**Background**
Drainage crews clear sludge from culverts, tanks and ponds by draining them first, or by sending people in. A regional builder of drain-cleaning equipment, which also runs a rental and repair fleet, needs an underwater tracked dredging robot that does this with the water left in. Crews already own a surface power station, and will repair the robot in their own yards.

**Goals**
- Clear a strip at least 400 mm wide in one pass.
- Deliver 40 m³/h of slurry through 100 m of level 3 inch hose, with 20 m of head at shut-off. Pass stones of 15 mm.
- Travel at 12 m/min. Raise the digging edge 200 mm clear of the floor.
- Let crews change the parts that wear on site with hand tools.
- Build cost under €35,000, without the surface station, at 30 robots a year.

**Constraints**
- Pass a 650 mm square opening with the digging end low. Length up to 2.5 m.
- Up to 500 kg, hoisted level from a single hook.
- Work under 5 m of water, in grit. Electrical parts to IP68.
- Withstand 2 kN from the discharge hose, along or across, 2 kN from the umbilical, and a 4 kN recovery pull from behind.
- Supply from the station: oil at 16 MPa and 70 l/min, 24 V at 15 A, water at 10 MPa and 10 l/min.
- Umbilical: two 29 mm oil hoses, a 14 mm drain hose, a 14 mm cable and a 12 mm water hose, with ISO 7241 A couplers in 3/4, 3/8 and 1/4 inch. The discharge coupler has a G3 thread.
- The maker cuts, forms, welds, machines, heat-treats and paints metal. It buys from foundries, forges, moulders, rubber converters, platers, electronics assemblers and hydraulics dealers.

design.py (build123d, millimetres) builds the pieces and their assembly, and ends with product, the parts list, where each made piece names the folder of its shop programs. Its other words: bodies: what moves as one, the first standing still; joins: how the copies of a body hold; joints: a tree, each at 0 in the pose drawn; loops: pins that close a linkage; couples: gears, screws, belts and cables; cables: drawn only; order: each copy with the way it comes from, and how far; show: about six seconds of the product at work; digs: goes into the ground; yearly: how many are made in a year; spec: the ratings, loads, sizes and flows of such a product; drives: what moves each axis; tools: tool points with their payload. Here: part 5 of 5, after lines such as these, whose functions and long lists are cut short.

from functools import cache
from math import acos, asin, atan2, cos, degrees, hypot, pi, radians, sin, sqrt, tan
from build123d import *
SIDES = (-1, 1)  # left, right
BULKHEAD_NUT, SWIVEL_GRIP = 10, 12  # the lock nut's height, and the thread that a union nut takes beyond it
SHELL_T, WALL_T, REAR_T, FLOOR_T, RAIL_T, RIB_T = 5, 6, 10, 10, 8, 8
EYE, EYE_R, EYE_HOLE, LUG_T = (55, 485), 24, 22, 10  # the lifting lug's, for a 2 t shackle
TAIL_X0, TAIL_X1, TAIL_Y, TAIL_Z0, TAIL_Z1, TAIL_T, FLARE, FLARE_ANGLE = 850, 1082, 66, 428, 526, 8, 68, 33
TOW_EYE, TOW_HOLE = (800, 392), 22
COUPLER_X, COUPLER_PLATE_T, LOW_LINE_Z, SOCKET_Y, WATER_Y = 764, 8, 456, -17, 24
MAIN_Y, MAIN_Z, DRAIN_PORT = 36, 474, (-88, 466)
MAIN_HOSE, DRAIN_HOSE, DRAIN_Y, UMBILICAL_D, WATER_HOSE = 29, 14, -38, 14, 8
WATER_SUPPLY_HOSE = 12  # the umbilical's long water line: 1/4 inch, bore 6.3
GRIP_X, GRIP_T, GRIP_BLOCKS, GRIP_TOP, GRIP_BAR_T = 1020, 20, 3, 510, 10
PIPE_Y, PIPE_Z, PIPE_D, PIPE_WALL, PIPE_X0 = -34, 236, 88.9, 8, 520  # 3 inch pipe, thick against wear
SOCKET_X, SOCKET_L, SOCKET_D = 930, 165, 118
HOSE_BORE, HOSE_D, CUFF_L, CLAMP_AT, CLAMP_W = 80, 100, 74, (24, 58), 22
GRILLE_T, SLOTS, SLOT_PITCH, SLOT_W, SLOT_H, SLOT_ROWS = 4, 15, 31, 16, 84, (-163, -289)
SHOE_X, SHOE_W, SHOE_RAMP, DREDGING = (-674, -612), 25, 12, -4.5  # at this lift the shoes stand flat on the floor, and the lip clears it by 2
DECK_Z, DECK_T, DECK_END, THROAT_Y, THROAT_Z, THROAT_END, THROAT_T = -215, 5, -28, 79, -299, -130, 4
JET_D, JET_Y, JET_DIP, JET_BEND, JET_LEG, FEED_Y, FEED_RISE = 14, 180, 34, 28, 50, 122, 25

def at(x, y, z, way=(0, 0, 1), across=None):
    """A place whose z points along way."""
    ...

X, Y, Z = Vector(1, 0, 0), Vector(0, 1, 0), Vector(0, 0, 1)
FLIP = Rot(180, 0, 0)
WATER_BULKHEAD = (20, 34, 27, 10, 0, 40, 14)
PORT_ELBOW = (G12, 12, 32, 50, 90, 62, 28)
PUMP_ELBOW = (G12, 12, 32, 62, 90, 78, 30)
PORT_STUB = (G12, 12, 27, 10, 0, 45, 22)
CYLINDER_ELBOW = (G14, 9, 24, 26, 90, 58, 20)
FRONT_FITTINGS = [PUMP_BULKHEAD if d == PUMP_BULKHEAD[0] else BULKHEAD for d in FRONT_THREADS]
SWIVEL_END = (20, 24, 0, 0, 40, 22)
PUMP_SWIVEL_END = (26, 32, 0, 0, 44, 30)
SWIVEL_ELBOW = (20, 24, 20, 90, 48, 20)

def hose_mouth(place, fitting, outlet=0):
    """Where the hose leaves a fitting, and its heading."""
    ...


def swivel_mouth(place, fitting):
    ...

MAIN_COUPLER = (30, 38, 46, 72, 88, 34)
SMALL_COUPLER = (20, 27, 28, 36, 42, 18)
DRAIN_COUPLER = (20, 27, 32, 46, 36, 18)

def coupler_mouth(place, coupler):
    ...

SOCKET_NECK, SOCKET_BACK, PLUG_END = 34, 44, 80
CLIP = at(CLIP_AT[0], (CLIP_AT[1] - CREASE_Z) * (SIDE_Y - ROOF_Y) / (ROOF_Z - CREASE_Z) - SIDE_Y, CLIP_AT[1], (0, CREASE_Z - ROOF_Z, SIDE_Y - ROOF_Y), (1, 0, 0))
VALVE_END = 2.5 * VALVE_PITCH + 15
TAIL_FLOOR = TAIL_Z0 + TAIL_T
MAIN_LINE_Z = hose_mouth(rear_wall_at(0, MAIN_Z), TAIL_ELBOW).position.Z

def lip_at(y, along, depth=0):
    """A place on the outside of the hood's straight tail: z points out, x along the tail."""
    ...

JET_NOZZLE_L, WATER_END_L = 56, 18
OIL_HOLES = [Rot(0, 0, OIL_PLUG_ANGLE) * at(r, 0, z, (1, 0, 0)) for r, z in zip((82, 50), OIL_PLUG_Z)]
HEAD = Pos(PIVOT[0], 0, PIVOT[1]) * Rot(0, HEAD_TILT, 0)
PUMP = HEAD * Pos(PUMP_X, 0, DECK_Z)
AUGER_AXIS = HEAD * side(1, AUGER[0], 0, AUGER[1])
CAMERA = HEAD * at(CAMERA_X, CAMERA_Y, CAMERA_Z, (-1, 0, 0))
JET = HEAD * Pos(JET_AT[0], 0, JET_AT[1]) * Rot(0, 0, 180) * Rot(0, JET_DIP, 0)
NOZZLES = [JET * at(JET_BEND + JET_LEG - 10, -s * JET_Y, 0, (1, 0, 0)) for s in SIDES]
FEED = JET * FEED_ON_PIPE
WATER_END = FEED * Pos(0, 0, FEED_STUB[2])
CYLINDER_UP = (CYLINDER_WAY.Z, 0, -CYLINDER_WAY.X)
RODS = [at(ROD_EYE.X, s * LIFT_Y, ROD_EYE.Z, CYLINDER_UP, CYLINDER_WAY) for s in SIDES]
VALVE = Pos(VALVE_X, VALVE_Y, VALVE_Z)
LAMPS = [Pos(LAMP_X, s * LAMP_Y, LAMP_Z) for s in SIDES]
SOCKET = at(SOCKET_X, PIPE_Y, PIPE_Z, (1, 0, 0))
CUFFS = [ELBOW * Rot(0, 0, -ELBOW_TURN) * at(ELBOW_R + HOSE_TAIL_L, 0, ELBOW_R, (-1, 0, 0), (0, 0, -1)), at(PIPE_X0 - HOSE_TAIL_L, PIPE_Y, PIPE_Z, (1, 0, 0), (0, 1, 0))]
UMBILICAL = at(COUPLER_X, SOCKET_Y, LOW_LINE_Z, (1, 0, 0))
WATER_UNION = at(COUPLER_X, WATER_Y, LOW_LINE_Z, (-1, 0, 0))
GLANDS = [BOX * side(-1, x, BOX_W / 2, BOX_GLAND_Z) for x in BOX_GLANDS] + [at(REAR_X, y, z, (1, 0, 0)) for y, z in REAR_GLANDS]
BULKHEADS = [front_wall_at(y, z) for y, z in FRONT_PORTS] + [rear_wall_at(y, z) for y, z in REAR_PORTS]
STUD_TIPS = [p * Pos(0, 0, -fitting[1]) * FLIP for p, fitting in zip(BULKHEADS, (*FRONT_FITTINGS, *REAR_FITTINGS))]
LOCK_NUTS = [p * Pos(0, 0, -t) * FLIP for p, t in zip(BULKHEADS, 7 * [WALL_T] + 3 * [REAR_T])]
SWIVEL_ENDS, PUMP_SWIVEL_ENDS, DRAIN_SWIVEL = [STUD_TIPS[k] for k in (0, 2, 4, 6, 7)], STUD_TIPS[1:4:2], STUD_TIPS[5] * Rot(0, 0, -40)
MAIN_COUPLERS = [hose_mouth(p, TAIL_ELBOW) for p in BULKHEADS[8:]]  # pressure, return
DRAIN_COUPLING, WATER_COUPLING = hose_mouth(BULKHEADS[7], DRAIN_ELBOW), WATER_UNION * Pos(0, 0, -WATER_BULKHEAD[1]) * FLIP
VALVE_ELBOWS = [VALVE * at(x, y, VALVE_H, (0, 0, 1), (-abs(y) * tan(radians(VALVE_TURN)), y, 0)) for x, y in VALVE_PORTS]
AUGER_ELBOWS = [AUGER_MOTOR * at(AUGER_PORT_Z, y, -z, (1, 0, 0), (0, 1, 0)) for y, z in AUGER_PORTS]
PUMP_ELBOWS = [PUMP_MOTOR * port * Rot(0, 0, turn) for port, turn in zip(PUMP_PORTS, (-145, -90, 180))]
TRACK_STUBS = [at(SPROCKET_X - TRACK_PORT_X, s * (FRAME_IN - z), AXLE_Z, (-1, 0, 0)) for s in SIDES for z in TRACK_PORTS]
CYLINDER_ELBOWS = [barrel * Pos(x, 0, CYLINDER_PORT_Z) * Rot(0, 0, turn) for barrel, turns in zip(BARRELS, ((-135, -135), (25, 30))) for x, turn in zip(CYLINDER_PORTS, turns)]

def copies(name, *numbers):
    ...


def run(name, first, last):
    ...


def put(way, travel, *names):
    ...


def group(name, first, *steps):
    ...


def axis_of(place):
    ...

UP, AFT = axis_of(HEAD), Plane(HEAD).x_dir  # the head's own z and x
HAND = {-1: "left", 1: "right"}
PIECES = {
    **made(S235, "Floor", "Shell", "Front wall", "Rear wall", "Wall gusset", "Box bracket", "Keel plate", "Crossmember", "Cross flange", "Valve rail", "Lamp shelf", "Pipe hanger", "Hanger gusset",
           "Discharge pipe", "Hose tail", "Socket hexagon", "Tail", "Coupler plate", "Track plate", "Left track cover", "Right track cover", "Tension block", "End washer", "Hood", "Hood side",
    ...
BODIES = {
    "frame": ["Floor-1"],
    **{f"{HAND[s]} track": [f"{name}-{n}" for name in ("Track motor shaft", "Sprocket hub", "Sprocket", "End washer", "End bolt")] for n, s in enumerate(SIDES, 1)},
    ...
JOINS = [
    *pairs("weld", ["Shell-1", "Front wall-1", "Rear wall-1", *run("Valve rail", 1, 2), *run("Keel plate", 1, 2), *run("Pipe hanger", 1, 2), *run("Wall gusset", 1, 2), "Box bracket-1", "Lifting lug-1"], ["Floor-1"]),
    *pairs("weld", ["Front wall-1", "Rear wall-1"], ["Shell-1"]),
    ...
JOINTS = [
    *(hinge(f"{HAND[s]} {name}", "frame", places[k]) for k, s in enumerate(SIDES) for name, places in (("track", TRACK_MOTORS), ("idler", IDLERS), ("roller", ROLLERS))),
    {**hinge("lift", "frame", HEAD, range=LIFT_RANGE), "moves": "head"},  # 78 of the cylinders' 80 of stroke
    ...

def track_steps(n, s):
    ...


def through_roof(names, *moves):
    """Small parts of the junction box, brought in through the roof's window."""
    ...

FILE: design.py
def from_inside(name, place, off):
    """A nut or hose end, brought to a front bulkhead through the roof's window and past the lifting lug."""
    y = place.position.Y
    return {"put": [name], "path": [tuple(axis_of(place) * off), (0, 0 if abs(y) > LUG_T else -32, 0), (300, 0, 0), (0, -y, 0), (0, 0, 150)]}


def link_steps(n, s):
    """Tube and nuts go on the inlet stud first; the tail elbow is then pushed through the wall and its lock nut on to the tube's other end."""
    aside, out = (0, -90 - s * MAIN_Y, 0), [(-40, 0, 30), (-170, 0, 0), (0, 0, 150)]
    return [group(f"link {n}", f"Link tube-{n}", put(-X, 15, f"Union nut-{2 * n - 1}"), put(axis_of(BULKHEADS[-1]), 15, f"Union nut-{2 * n}")),
            {"put": [f"@link {n}"], "path": [(SWIVEL_GRIP + 2, 0, 0), aside, *out]}, {"put": [f"Tail elbow nut-{n}"], "path": [aside, (-60, 0, 0), (-170, 0, 0), (0, 0, 150)]},
            put(axis_of(BULKHEADS[-1]), 50, f"Tail elbow-{n}")]


def auger_steps(n, s):
    """One side, from the chain case outward; auger half, bearing and nuts come in through the hood's open front, bolts and stub from the side, pins and screw from below."""
    sideways = lambda travel, *names: {"put": list(names), "path": [(0, travel, 0), tuple(AFT * -240)]}
    return [sideways(s * 41, f"@auger half {n}"),
            put(-AFT, 190, f"Auger bearing flange-{n}", f"Auger bearing insert-{n}"), put(Y * s, 50, *run("Bearing bolt", 4 * n - 3, 4 * n)),
            *(sideways(s * -20, f"Bearing nut-{4 * n - k}") for k in (3, 2, 1, 0)), put(Y * s, 110, f"Auger stub-{n}"), put(-UP, 170, *copies("Spring pin", 2 * n - 1, 2 * n)), put(-UP, 130, f"Insert screw-{n}")]


def pin_steps(pin, n, s):
    return [put(Y * s, 95, pin), put(Y * -s, 31, f"Pin washer-{n}"), put(Y * -s, 26, f"Pin nut-{n}")]


BODY_STEPS = [
    {"put": ["Floor-1"]}, put(Z, 60, *run("Valve rail", 1, 2), *run("Wall gusset", 1, 2), "Box bracket-1", "Lifting lug-1"),
    put(-Z, 40, *run("Keel plate", 1, 2)), put(-Z, 40, *run("Crossmember", 1, 2)), *(put(Y * s, 30, *copies("Cross flange", s + 2, s + 3)) for s in SIDES),
    put(-X, 30, "Front wall-1"), put(X, 30, "Rear wall-1"), put(Z, 240, "Shell-1"), put(-X, 60, *run("Lift bracket", 1, 4)), put(X, 30, *run("Lamp shelf", 1, 2)),
    group("discharge", "Discharge pipe-1", put(-X, 20, "Hose tail-1"), put(X, 50, "Pipe socket-1"), put(X, 160, "Socket hexagon-1")),
    put(-Z, 60, *run("Pipe hanger", 1, 2)), put(-Z, 90, *run("Hanger gusset", 1, 4)), put(-Z, 100, "@discharge"),
    *(put(Y * s, 30, *copies("Frame dowel", s + 2, s + 3)) for s in SIDES),
    put(X, 130, "Junction box-1"), *(through_roof(run(name, 1, 2), -X * 25, Z * 70) for name in ("Box washer", "Box bolt")), through_roof(run("Gland", 1, 4), Z * 10, -X * 10), put(X, 20, *run("Gland", 5, 7)),
    put(X, 130, "Junction board-1"), put(X, 160, *run("Board screw", 1, 4)), put(X, 130, "Box gasket-1"), put(X, 130, "Box lid-1"), put(X, 130, *run("Lid screw", 1, 6)),
    put(axis_of(CLIP), 20, "Cable clip-1"), put(axis_of(CLIP), 20, "Clip bolt-1"), {"put": ["Clip nut-1"], "path": [tuple(axis_of(CLIP) * -12), (0, 180, 0), (0, 0, 140)]},
    put(axis_of(BULKHEADS[0]), 45, *run("Bulkhead elbow", 1, 5), *run("Pump bulkhead", 1, 2)),
    *(from_inside(f"Bulkhead nut-{n}", LOCK_NUTS[k], 30) for n, k in enumerate((0, 2, 4, 5, 6), 1)), *(from_inside(f"Pump bulkhead nut-{n}", p, 30) for n, p in enumerate(LOCK_NUTS[1:4:2], 1)),
    from_inside("Swivel elbow-1", DRAIN_SWIVEL, 13), *(from_inside(f"Swivel end-{n}", p, 13) for n, p in enumerate(SWIVEL_ENDS[:4], 1)),
    *(from_inside(f"Pump swivel end-{n}", p, 13) for n, p in enumerate(PUMP_SWIVEL_ENDS, 1)),
    group("valves", "Valve bank-1", put(Z, 20, *copies("Port elbow", 2, 4, 6, 8, 10))),
    {"put": ["@valves"], "path": [(0, 0, 2), (0, -26, 0), (0, 0, 190)]}, put(Z, 170, *run("Valve screw", 1, 4)),
    {"put": run("Inlet stud", 1, 2), "path": [(18, 0, 0), (0, 0, 70), (-25, 0, 0), (0, 0, 70)]}, *link_steps(2, 1), *link_steps(1, -1),
    put(axis_of(BULKHEADS[7]), 45, "Drain elbow-1"),
    *({"put": [name], "path": [tuple(axis_of(STUD_TIPS[7]) * off), (-45, 0, 0), (0, 0, 45), (-160, 0, 0), (0, 0, 100)]} for name, off in (("Bulkhead nut-6", 30), ("Swivel end-5", 13))),
    put(Z, 90, *copies("Port elbow", 1, 3, 5, 7, 9)),
    group("tail", "Tail-1", put(-Z, 120, "Tail rib-1"), put(Z, 110, "Coupler plate-1", *run("Grip post", 1, 2)), put(-X, 40, "Water union-1"), put(-X, 40, "Umbilical socket-1"), put(X, 40, *run("Bulkhead nut", 7, 8))),
    put(X, 60, "@tail"), put(X, 25, *run("Tail bolt", 1, 4)), put(Z, 40, *run("Lamp", 1, 2)), put(-Z, 30, *run("Lamp bolt", 1, 2)),
    *(put(X, 20, f"{fixed}-1", f"{free}-1") for fixed, free in (("Small coupler", "Small plug"), ("Drain nipple", "Drain socket"), ("Quick coupler", "Coupler plug"), ("Return nipple", "Return socket"))),
    {"put": ["Umbilical plug-1"], "path": [(95, 0, 0), (0, 0, 120)]}, put(X, 20, *run("Hose guard", 1, 2)),
    group("grip", "Grip bar-1", *(put(-Z, 20, name) for name in run("Grip block", 1, GRIP_BLOCKS))), put(Z, 100, "@grip"), put(Z, 30, *run("Grip bolt", 1, 2)),
    put(X, 60, "Hose coupler-1"), put(-X, 80, "Hose cuff-2"), put(-X, 80, "Hose clamp-4"), put(-X, 50, "Hose clamp-3"),
]
PUMP_STEPS = [
    group("rotor", "Pump shaft-1", put(-UP, 170, "Thrust bearing inner-1", "Thrust bearing outer-1"), put(UP, 60, "Thrust bearing inner-2", "Thrust bearing outer-2")),
    group("elbow", "Elbow flange-1", put(UP, 20, "Discharge elbow-1"), put(-axis_of(CUFFS[0]), 20, "Elbow tail-1")),
    group("ring", "Ring tab-1", put(UP, 20, "Lifting ring-1")),
    group("pump", "Bearing housing-1", put(-UP, 20, "Housing O-ring-1"), put(-UP, 20, "Seal seat-1"), put(UP, 90, "Pump lip seal-1"), put(UP, 220, "@rotor"), put(-UP, 100, "Seal head-1"),
          put(UP, 50, "Bearing shim-1"), put(AFT, 20, "Sleeve key-1"), put(UP, 40, "Coupling sleeve-1"), put(AFT, 15, "Sleeve screw-1"),
          put(-UP, 130, "Volute-1"), put(UP, 30, *run("Housing bolt", 1, 4)), put(-Y, 60, "@ring"), put(UP, 35, *run("Tab bolt", 1, 2)),
          put(AFT, 15, "Impeller key-1"), put(-UP, 80, "Impeller-1"), put(-UP, 35, "Impeller washer-1"), put(-UP, 35, "Impeller nut-1"),
          put(axis_of(PUMP * OIL_HOLES[0]), 20, *run("Oil plug", 1, 2)), put(UP, 60, "Lantern O-ring-1"), put(UP, 70, "Lantern-1"), put(UP, 80, *run("Lantern screw", 1, 4)), put(AFT, 20, "Oil plug-3"), put(UP, 20, "Motor O-ring-1")),
]
HEAD_STEPS = [
    *(group(f"auger half {n}", f"Auger tube-{n}", *(put(Y * s, 160, f"{HAND[-s].title()} hand flight-{k}") for k in (1, 2, 3)), put(Y * s, 45, f"Tube plug-{2 * n - 1}"), put(Y * -s, 45, f"Tube plug-{2 * n}"))
      for n, s in enumerate(SIDES, 1)),
    group("auger shaft", "Auger shaft-1", put(UP, 20, "Auger key-1"), put(Y, 120, "Auger sprocket-1"), *(put(Y * s, 75, f"Drive bearing inner-{n}", f"Drive bearing outer-{n}") for n, s in enumerate(SIDES, 1))),
    *(group(f"carrier {n}", f"Bearing carrier-{n}", put(Y * -s, 30, f"Drive seal-{n}"), put(Y * -s, 20, f"Wave washer-{n}"), put(Y * -s, 20, f"Carrier O-ring-{n}")) for n, s in enumerate(SIDES, 1)),
    group("auger motor", "Motor plate-1", put(Y, 20, "Jack lug-1"), put(-Y, 20, "Pilot O-ring-1"), put(-Y, 70, "Auger motor-1", "Auger motor shaft-1"), put(Y, 10, *run("Bolt seal", 1, 4)),
          put(Y, 35, *run("Motor bolt", 9, 12)), put(Y, 50, "Motor sprocket-1"), put(Y, 20, "End washer-3"), put(Y, 30, "End bolt-3")),
    group("cap", "Grease cap-1", put(-Y, 15, "Cap O-ring-1")),
    group("chain case", "Case foot-1", put(-Y, 20, "Case wall-1"), put(-UP, 30, "Chain guard-1"), put(Y, 20, "Chain wall-1"), put(-UP, 20, "Drain boss-1"), put(UP, 40, "Cover end-1"), put(UP, 150, "Chain cover-1"),
          put(-Y, 10, "Plate O-ring-1"), put(-Y, 70, "@auger motor"), put(-Y, 10, *run("Plate washer", 1, 4)), put(-Y, 25, *run("Plate bolt", 1, 4)),
          put(Y, 150, "@auger shaft"),  # its sprocket fills the bore, so the open chain is first fed over the motor's sprocket, and its ends are tied back
          {"put": ["Chain-1"], "in_place": "wound"},  # its ends are drawn round the auger's sprocket, and closed through the bores with the joining link
          *(step for n, s in enumerate(SIDES, 1) for step in (put(Y * s, 75, f"@carrier {n}"), put(Y * s, 20, *run("Carrier bolt", 6 * n - 5, 6 * n)))),
          put(UP, 30, "Jack screw-1"), put(UP, 20, "Jack nut-1"), put(Y, 15, "Case plug-1"), put(-UP, 15, "Case plug-2")),
    group("grille", "Grille-1", put(axis_of(JET), 30, "Jet pipe-1"), put(UP * cos(radians(JET_DIP)) - AFT * sin(radians(JET_DIP)), 40, *run("Jet clip", 1, 2)), put(axis_of(FEED), 20, "Feed stub-1"), put(axis_of(FEED), 20, "Water hose end-1"),
          put(axis_of(NOZZLES[0]), 20, *run("Jet nozzle", 1, 2)), put(axis_of(NOZZLES[0]), 20, *run("Jet tip", 1, 2))),
    group("head", "Hood-1", put(-UP, 20, *run("Weld nut", 1, 8)), *(put(Y * s, 20, f"Hood side-{n}") for n, s in enumerate(SIDES, 1)), put(-UP, 30, *run("Grille lug", 1, 2)),
          put(UP, 30, *run("Case pad", 1, 2)), put(AFT, 40, "Deck-1"), put(AFT, 40, "Throat-1"), put(AFT, 20, "Throat end-1"),
          *(step for n, s in enumerate(SIDES, 1) for step in (put(AFT, 40, f"Rod lug-{2 * n}"), put(Y * s, 60, f"Arm-{n}"), put(Y * s, 60, f"Rod lug-{2 * n - 1}"), put(Y * -s, 20, f"Arm flange-{n}"),
                                                              put(Y * -s, 45, f"Arm boss-{n}"))),
          *(put(Y * s, 45, f"Pivot bush-{n}") for n, s in enumerate(SIDES, 1)),
          *(step for n, s in enumerate(SIDES, 1) for step in (put(Y * s, 20, f"Arm skid-{n}"), put(Y * -s, 20, *run("Skid bolt", 3 * n - 2, 3 * n)))),
          {"put": ["Scraper lip-1"], "path": [tuple(AFT * -40), tuple(UP * -80)]}, put(axis_of(HEAD * lip_at(0, 0)), 20, *run("Lip bolt", 1, 5)),
          put(-AFT, 260, "@chain case"), put(UP, 30, *run("Case bolt", 1, 4)),
          *(step for n, s in enumerate(SIDES, 1) for step in auger_steps(n, s)),
          put(Y, 15, "@cap"), put(Y, 15, *run("Cover bolt", 1, 3)), put(UP, 25, *run("Port elbow", 11, 12)),
          put(UP, 20, "Camera stand-1"), put(UP, 30, *run("Hood bolt", 5, 6)),
          put(-AFT, 60, "@grille"), put(UP, 30, *run("Hood bolt", 1, 4)), put(-UP, 30, *run("Wear shoe", 1, 2)),
          *({"put": [f"Grille bolt-{n}"], "path": [tuple(UP * 32), tuple(AFT * 65), tuple(UP * -100)]} for n in range(1, 5)),
          put(-AFT, 40, "Camera-1"), put(AFT, 20, *run("Cover bolt", 4, 5)),
          put(UP, 300, "Wear plate-1"), put(UP, 300, "Volute gasket-1"), put(UP, 300, *run("Volute shim", 1, 4)),
          put(UP, 300, "@pump"), put(UP, 100, *run("Volute bolt", 1, 4)), put(-UP, 30, *run("Volute nut", 1, 4)),
          put(UP, 20, "Outlet O-ring-1"), put(Y, 120, "@elbow"), put(UP, 25, *run("Elbow bolt", 1, 2)),
          *(put(-axis_of(CUFFS[0]), 80, name) for name in ("Hose cuff-1", "Hose clamp-2", "Hose clamp-1")),
          put(UP, 50, "Pump motor-1", "Pump motor shaft-1"), put(UP, 35, *run("Pump motor bolt", 1, 2)), *(put(axis_of(p), 20, f"Pump elbow-{n}") for n, p in enumerate(PUMP_ELBOWS, 1))),
]
ORDER = [
    *BODY_STEPS,
    *(step for n, s in enumerate(SIDES, 1) for step in (*track_steps(n, s), put(Y * s, 260, f"@{HAND[s]} track unit"), put(Y * -s, 25, *run("Frame bolt", 4 * n - 3, 4 * n)))),
    *PUMP_STEPS, *HEAD_STEPS, put(-X, 250, "@head"),
    *(step for n, s in enumerate(SIDES, 1) for step in (*pin_steps(f"Pivot pin-{n}", n, s), put(CYLINDER_UP, 120, f"Cylinder barrel-{n}", f"Cylinder rod-{n}"),
                                                        *pin_steps(f"Cylinder pin-{n}", n + 2, s), *pin_steps(f"Cylinder pin-{n + 2}", n + 4, s))),
    *({"put": [f"{name}-1", f"{name}-2"], "path": [tuple(Vector(CYLINDER_UP) * 40), tuple(Y * s * 130)]} for name, s in zip(("Cylinder tee", "Cylinder elbow"), SIDES)),
    {"put": ["Long cable tie-1", *run("Short cable tie", 1, 3)], "in_place": "tied"},
]


# ---------------------------------------------------------------- hoses and cables

def route(d, finish, start, *way_and_end):
    """A hose or cable between two mouths (body, place whose z is the way out), through points (body, x, y, z) in the body's own sizes."""
    *way, end = way_and_end
    frames = {F: Pos(0, 0, 0), B: Pos(0, 0, 0), H: HEAD}
    points = [start[1].position, *((frames[body] * Pos(*p)).position for body, *p in way), end[1].position]
    ways = [axis_of(start[1]), *(((c - b).normalized() + (b - a).normalized()).normalized() for a, b, c in zip(points, points[1:], points[2:])), -axis_of(end[1])]
    return {"d": d, "finish": finish, "through": [[stop[0], tuple(p), tuple(w)] for stop, p, w in zip((start, *way, end), points, ways)]}


def behind(place, depth):
    return place * Pos(0, 0, -depth) * FLIP


def tail_end(y, z):
    return F, at(TAIL_X1 + 10, y, z, (-1, 0, 0))


F, B, H, HOSE = "frame", "left barrel", "head", "black rubber"
OUTSIDE = [(F, hose_mouth(p, fitting)) for p, fitting in zip(BULKHEADS, FRONT_FITTINGS)]
INSIDE = [(F, swivel_mouth(DRAIN_SWIVEL, SWIVEL_ELBOW) if k == 5 else swivel_mouth(p, PUMP_SWIVEL_END if k in (1, 3) else SWIVEL_END)) for k, p in enumerate(STUD_TIPS[:8])]
SPOOL = [(F, hose_mouth(p, PORT_ELBOW)) for p in VALVE_ELBOWS]
TRACK_PORT = [(F, hose_mouth(p, PORT_STUB)) for p in TRACK_STUBS]
AUGER_PORT = [(H, hose_mouth(p, PORT_ELBOW)) for p in AUGER_ELBOWS]
PUMP_PORT = [(H, hose_mouth(p, PUMP_ELBOW)) for p in PUMP_ELBOWS]
LEFT_PORT = [("left barrel", hose_mouth(p, CYLINDER_ELBOW, outlet)) for p in CYLINDER_ELBOWS[:2] for outlet in (0, 90)]
RIGHT_PORT = [("right barrel", hose_mouth(p, CYLINDER_ELBOW)) for p in CYLINDER_ELBOWS[2:]]
MAIN_LINE = [(F, coupler_mouth(p, MAIN_COUPLER)) for p in MAIN_COUPLERS]
DRAIN_LINE, WATER_LINE = (F, coupler_mouth(DRAIN_COUPLING, DRAIN_COUPLER)), (F, coupler_mouth(WATER_COUPLING, SMALL_COUPLER))
GLAND_OUT = [(F, p * Pos(0, 0, 25)) for p in GLANDS]
GLAND_IN = [(F, behind(p, REAR_T)) for p in GLANDS]
PLUG, SOCKET_LEADS = (F, UMBILICAL * Pos(0, 0, PLUG_END)), (F, behind(UMBILICAL, SOCKET_BACK))
LAMP_LEAD = [(F, p * at(-64, 0, 0, (-1, 0, 0))) for p in LAMPS]
COIL_LEAD = (F, VALVE * at(VALVE_END, 0, 28, (1, 0, 0)))
WATER_IN = (F, hose_mouth(WATER_UNION, WATER_BULKHEAD))
CAMERA_LEAD = (H, CAMERA * at(60, 0, 16, (0, 0, -1)))

# Supply, all from the surface station through the umbilical:
#   oil, 16 MPa, 70 l/min: pressure at a 3/4 inch socket, return at a 3/4 inch nipple (bore 19, 4.1 m/s), drain at a 3/8 inch nipple
#     valve sections from the front: left track, right track, lift, auger, pump (bore 15, 5 m/s)
#     when dredging, the pump takes 53 l/min, the auger 11 (50 rpm) and the tracks 6; the auger reaches 100 rpm with the pump throttled
#     when its spool shuts, the pump's motor runs down over the section's relief, and refills from the return through the anti-cavitation check
#   24 V, 15 A, at the umbilical socket, to the junction board: ten valve coils of 1.2 A (five at a time), two lamps of 0.75 A, the camera with 0.5 A
#   the 15 A fuse, the coils' drivers and the stop relay, which cuts the 24 V and unloads the power pack, are in the surface cabinet; the camera's video goes straight to the socket
#   flushing water, 10 MPa, 10 l/min, from a 1/4 inch socket to the jet pipe; no two of the four couplers are alike
CABLES = [
    # auger motor, pump motor and cylinders; the pump's pair cross, which gives the shorter one the length to follow the lift on R 115 or more
    route(20, HOSE, OUTSIDE[0], (F, -219, -112, 355), (H, -187, -110, 4), (H, -328, -134, 38), (H, -407, -126, 90), AUGER_PORT[1]),
    route(20, HOSE, OUTSIDE[2], (F, -214, 62, 393), (H, -202, 123, 90), (H, -317, 91, 125), (H, -386, 17, 123), (H, -451, -62, 111), AUGER_PORT[0]),
    route(24, HOSE, OUTSIDE[3], (F, -189, 68, 372), (H, -32, -18, 35), (H, -84, -102, 83), PUMP_PORT[0]),
    route(24, HOSE, OUTSIDE[1], (F, -183, -56, 392), (H, -57, -81, 24), (H, -162, -88, -22), (H, -301, -72, -59), (H, -414, 32, -42), (H, -449, 112, 37), (H, -413, 138, 107), PUMP_PORT[1]),
    route(14, HOSE, OUTSIDE[5], (F, -206, -12, 334), (H, -100, -48, -20), (H, -196, -58, -34), (H, -283, -24, -33), PUMP_PORT[2]),
    route(13, HOSE, OUTSIDE[4], (F, -206, -52, 358), (F, -270, -48, 419), (F, -307, -64, 438), LEFT_PORT[2]),
    route(13, HOSE, OUTSIDE[6], (F, -207, 77, 356), (F, -263, 34, 413), (F, -187, -12, 503), (F, -155, -75, 523), LEFT_PORT[0]),
    route(13, HOSE, LEFT_PORT[1], (B, -300, -87, 436), (H, -176, -159, -37), (H, -364, -131, -48), (H, -414, 20, 26), (H, -357, 95, 91), (B, -409, 152, 471), RIGHT_PORT[0]),
    route(13, HOSE, LEFT_PORT[3], (H, -320, -50, 21), (H, -358, 15, 13), (H, -344, 81, 23), RIGHT_PORT[1]),
    # slurry: one corrugated hose with its two cuffs. It passes the pivot and sags under the front wall, so that the lift only bends it, to 350 at the tightest; it is drawn smooth
    route(HOSE_D, HOSE, (H, CUFFS[0] * FLIP), (F, 20, -5, 200), (F, CUFFS[1] * FLIP)),
    # from the valves to the track motors and the front wall; the pump motor's drain to the tail
    route(14, HOSE, SPOOL[0], (F, 100, -168, 452), (F, 122, -182, 358), (F, 185, -90, 315), (F, 264, 41, 301), (F, 333, 41, 198), (F, 412, -49, 147), TRACK_PORT[0]),
    route(14, HOSE, SPOOL[1], (F, 103, 183, 450), (F, 119, 195, 357), (F, 188, 121, 317), (F, 288, 62, 302), (F, 363, 24, 191), (F, 429, -20, 148), TRACK_PORT[1]),
    route(14, HOSE, SPOOL[2], (F, 176, -159, 458), (F, 202, -187, 359), (F, 266, -81, 318), (F, 325, 34, 299), (F, 391, 72, 183), TRACK_PORT[2]),
    route(14, HOSE, SPOOL[3], (F, 168, 184, 448), (F, 190, 193, 360), (F, 270, 125, 324), (F, 354, 60, 296), (F, 397, 37, 210), TRACK_PORT[3]),
    route(13, HOSE, SPOOL[4], (F, 229, -152, 457), (F, 141, -125, 391), INSIDE[4]),
    route(13, HOSE, SPOOL[5], (F, 213, 164, 457), (F, 137, 135, 397), INSIDE[6]),
    route(16, HOSE, SPOOL[6], (F, 272, -137, 461), (F, 164, -128, 433), INSIDE[0]),
    route(16, HOSE, SPOOL[7], (F, 264, 167, 461), (F, 173, 131, 431), INSIDE[2]),
    route(24, HOSE, SPOOL[8], (F, 325, -151, 495), (F, 250, -150, 491), (F, 140, -66, 442), INSIDE[1]),
    route(24, HOSE, SPOOL[9], (F, 344, 169, 463), (F, 225, 151, 403), (F, 142, 120, 412), INSIDE[3]),
    route(DRAIN_HOSE, HOSE, INSIDE[5], (F, 52, -122, 320), (F, 203, -198, 314), (F, 395, -163, 319), (F, 511, -103, 359), INSIDE[7]),
    # the umbilical's five lines, through their grip to the tail's end
    *(route(MAIN_HOSE, HOSE, mouth, tail_end(s * MAIN_Y, MAIN_LINE_Z)) for mouth, s in zip(MAIN_LINE, SIDES)),
    route(DRAIN_HOSE, HOSE, DRAIN_LINE, (F, 861, -43, 459), (F, 886, DRAIN_Y, LOW_LINE_Z), (F, 930, DRAIN_Y, LOW_LINE_Z), tail_end(DRAIN_Y, LOW_LINE_Z)),
    route(WATER_SUPPLY_HOSE, HOSE, WATER_LINE, tail_end(WATER_Y, LOW_LINE_Z)),
    route(UMBILICAL_D, HOSE, PLUG, tail_end(SOCKET_Y, LOW_LINE_Z)),
    # socket to junction box, valve coils, lamps, camera supply, video
    # two leads that share a plug are a moulded Y; the coils' loom ends at the valve bank, and the cores inside the box are left out
    route(10, HOSE, SOCKET_LEADS, (F, 692, -28, 454), (F, 680, -55, 453), (F, 690, -83, 456), (F, 725, -100, 459), (F, 765, -93, 440), (F, 772, -80, 405), (F, 747, -76, 377), GLAND_OUT[4]),
    route(10, HOSE, GLAND_IN[4], (F, 590, -60, 370), (F, 530, 39, 347), (F, 492, 72, 449), (F, 537, 87, 480), GLAND_OUT[3]),
    route(10, HOSE, GLAND_OUT[2], (F, 467, 125, 474), (F, 564, 201, 402), (F, 578, 53, 381), COIL_LEAD),
    route(8, HOSE, GLAND_OUT[1], (F, 566, 144, 477), (F, 498, 121, 430), (F, 556, 12, 338), (F, 582, -89, 358), GLAND_IN[5]),
    route(8, HOSE, GLAND_OUT[5], (F, 780, -123, 380), (F, 802, -121, 451), (F, 736, -107, 497), (F, 644, -132, 493), LAMP_LEAD[0]),
    route(8, "grey rubber", LAMP_LEAD[1], (F, 635, 150, 500), (F, 675, 0, 540), (F, 635, -150, 505), LAMP_LEAD[0]),
    route(8, HOSE, GLAND_OUT[0], (F, 575, 158, 475), (F, 510, 132, 435), (F, 542, 22, 329), (F, 569, -127, 359), GLAND_IN[6]),
    route(8, "#b8404e rubber", GLAND_OUT[6], (F, 736, -209, 398), (F, 666, -246, 450), (F, 510, -222, 446), (F, 480, -222, 444), (F, 450, -223, 442), (F, 271, -251, 390),
          (F, 85, -256, 345), (F, -240, -241, 324), (H, -330, -222, 9), (H, -440, -150, -20), (H, -452, 60, -24), (H, -473, 158, 23), (H, -522, 180, 77), CAMERA_LEAD),
    route(10, "#4a5260 rubber", SOCKET_LEADS, (F, 667, -54, 456), (F, 675, -154, 452), (F, 640, -228, 447), (F, 510, -228, 437), (F, 480, -228, 436), (F, 450, -229, 434), (F, 273, -256, 382),
          (F, 85, -258, 334), (F, -240, -245, 314), (H, -330, -224, 0), (H, -445, -160, -35), (H, -462, 60, -40), (H, -477, 184, 9), (H, -520, 191, 78), CAMERA_LEAD),
    # flushing water
    route(WATER_HOSE, HOSE, WATER_IN, (F, 675, 2, 451), (F, 667, -60, 437), (F, 698, -116, 446), (F, 718, -142, 482), (F, 723, -189, 523), (F, 714, -244, 485), (F, 658, -248, 398), (F, 486, -249, 335),
          (F, 280, -253, 305), (F, -65, -260, 310), (F, -240, -250, 250), (H, -175, -235, -139), (H, -344, -235, -130), (H, -499, -282, -88), (H, -580, -261, -63), (H, -591, -160, -71), (H, -616, -129, -49),
          (H, WATER_END * Pos(0, 0, WATER_END_L))),
]

product = {
    "name": "Underwater tracked dredging robot",
    "yearly": 30,
    "pieces": PIECES,
    "bodies": BODIES,
    "joins": JOINS,
    "joints": JOINTS,
    "loops": [{"between": [f"{HAND[s]} rod", "head"], "at": tuple(RODS[k].position), "axis": (0, 1, 0)} for k, s in enumerate(SIDES)],
    "couples": [
        *({"follows": f"{HAND[s]} {wheel}", "drive": f"{HAND[s]} track", "between": [f"{wheel.title()} disc-{n}", f"Sprocket-{n}"], "belt": f"Belt-{n}"} for n, s in enumerate(SIDES, 1) for wheel in ("idler", "roller")),
        {"follows": "auger drive", "drive": "auger", "between": ["Motor sprocket-1", "Auger sprocket-1"], "belt": "Chain-1"},
    ],
    # Peak torques, after losses, at the reliefs' 16 MPa (the auger's section: 12 MPa)
    "drives": [
        *({"joint": f"{HAND[s]} track", "by": [f"Track motor-{n}", f"Track motor shaft-{n}"], "rated": 300, "peak": 345, "speed": 114} for n, s in enumerate(SIDES, 1)),  # 160 cm3, direct
        {"joint": "lift", "by": ["Cylinder barrel-1", "Cylinder rod-1"], "rated": 2100, "peak": 2600, "speed": 8, "brake": True},
        {"joint": "auger", "by": ["Auger motor-1", "Auger motor shaft-1"], "rated": 300, "peak": 345, "speed": 600},  # 160 cm3, through 19 : 14
        {"joint": "impeller", "by": ["Pump motor-1", "Pump motor shaft-1"], "rated": 60, "peak": 66, "speed": 11400},  # 28 cm3, direct
    ],
    "tools": [{"on": "Hood-1", "at": tuple(AUGER_AXIS.position), "payload_kg": 15}],  # the sludge in hood and pump
    "digs": ["Hood side-1", "Hood side-2", "Grille-1", "Scraper lip-1", "Hood-1", *run("Wear shoe", 1, 2)],
    "cables": CABLES,
    "order": ORDER,
    "show": [
        {"move": {"lift": 18}, "seconds": 1.2},
        {"move": {"left track": -240, "right track": -240}, "seconds": 1.4},
        {"move": {"lift": DREDGING, "auger": -180, "impeller": -720}, "seconds": 1.4},
        {"move": {"left track": -420, "right track": -420, "auger": -1080, "impeller": -4320}, "seconds": 2.5, "steady": True},
    ],
    "spec": {
        "grams": 360000,
        "volts": 24, "ip": 68,  # of box, coils, lamps, camera and plugs: the body itself floods
        "mates": [["Pipe socket-1", "G3"]],
        "loads": [{"on": "Lifting lug-1", "newtons": 8000, "way": (0, 0, 1), "at": (EYE[0], 0, EYE[1] + EYE_HOLE / 2)},  # twice the weight, for a hoist's jerk
                  {"on": "Tail rib-1", "newtons": 4000, "way": (1, 0, 0), "at": (TOW_EYE[0] + TOW_HOLE / 2, 0, TOW_EYE[1])},  # dragged out on locked tracks
                  *({"on": "Pipe socket-1", "newtons": 2000, "way": way, "at": (SOCKET_X + SOCKET_L, PIPE_Y, PIPE_Z)} for way in ((1, 0, 0), (0, 1, 0))),  # all that the tracks pull under water
                  {"on": "Grip post-2", "newtons": 2000, "way": (1, 0, 0), "at": (GRIP_X + GRIP_BLOCKS * GRIP_T / 2, 0, (TAIL_FLOOR + GRIP_TOP) / 2)}],
        "flows": [
            {"of": "water", "bar": 2.5, "in": tuple((PUMP * Pos(35, 0, -DECK_T)).position), "out": tuple((CUFFS[0] * Pos(0, 0, 20)).position), "bore": SLOT_W},
            {"of": "water", "bar": 2.5, "in": tuple((CUFFS[1] * Pos(0, 0, 5)).position), "out": tuple((SOCKET * Pos(0, 0, SOCKET_L)).position), "bore": 70},
        ],
    },
}
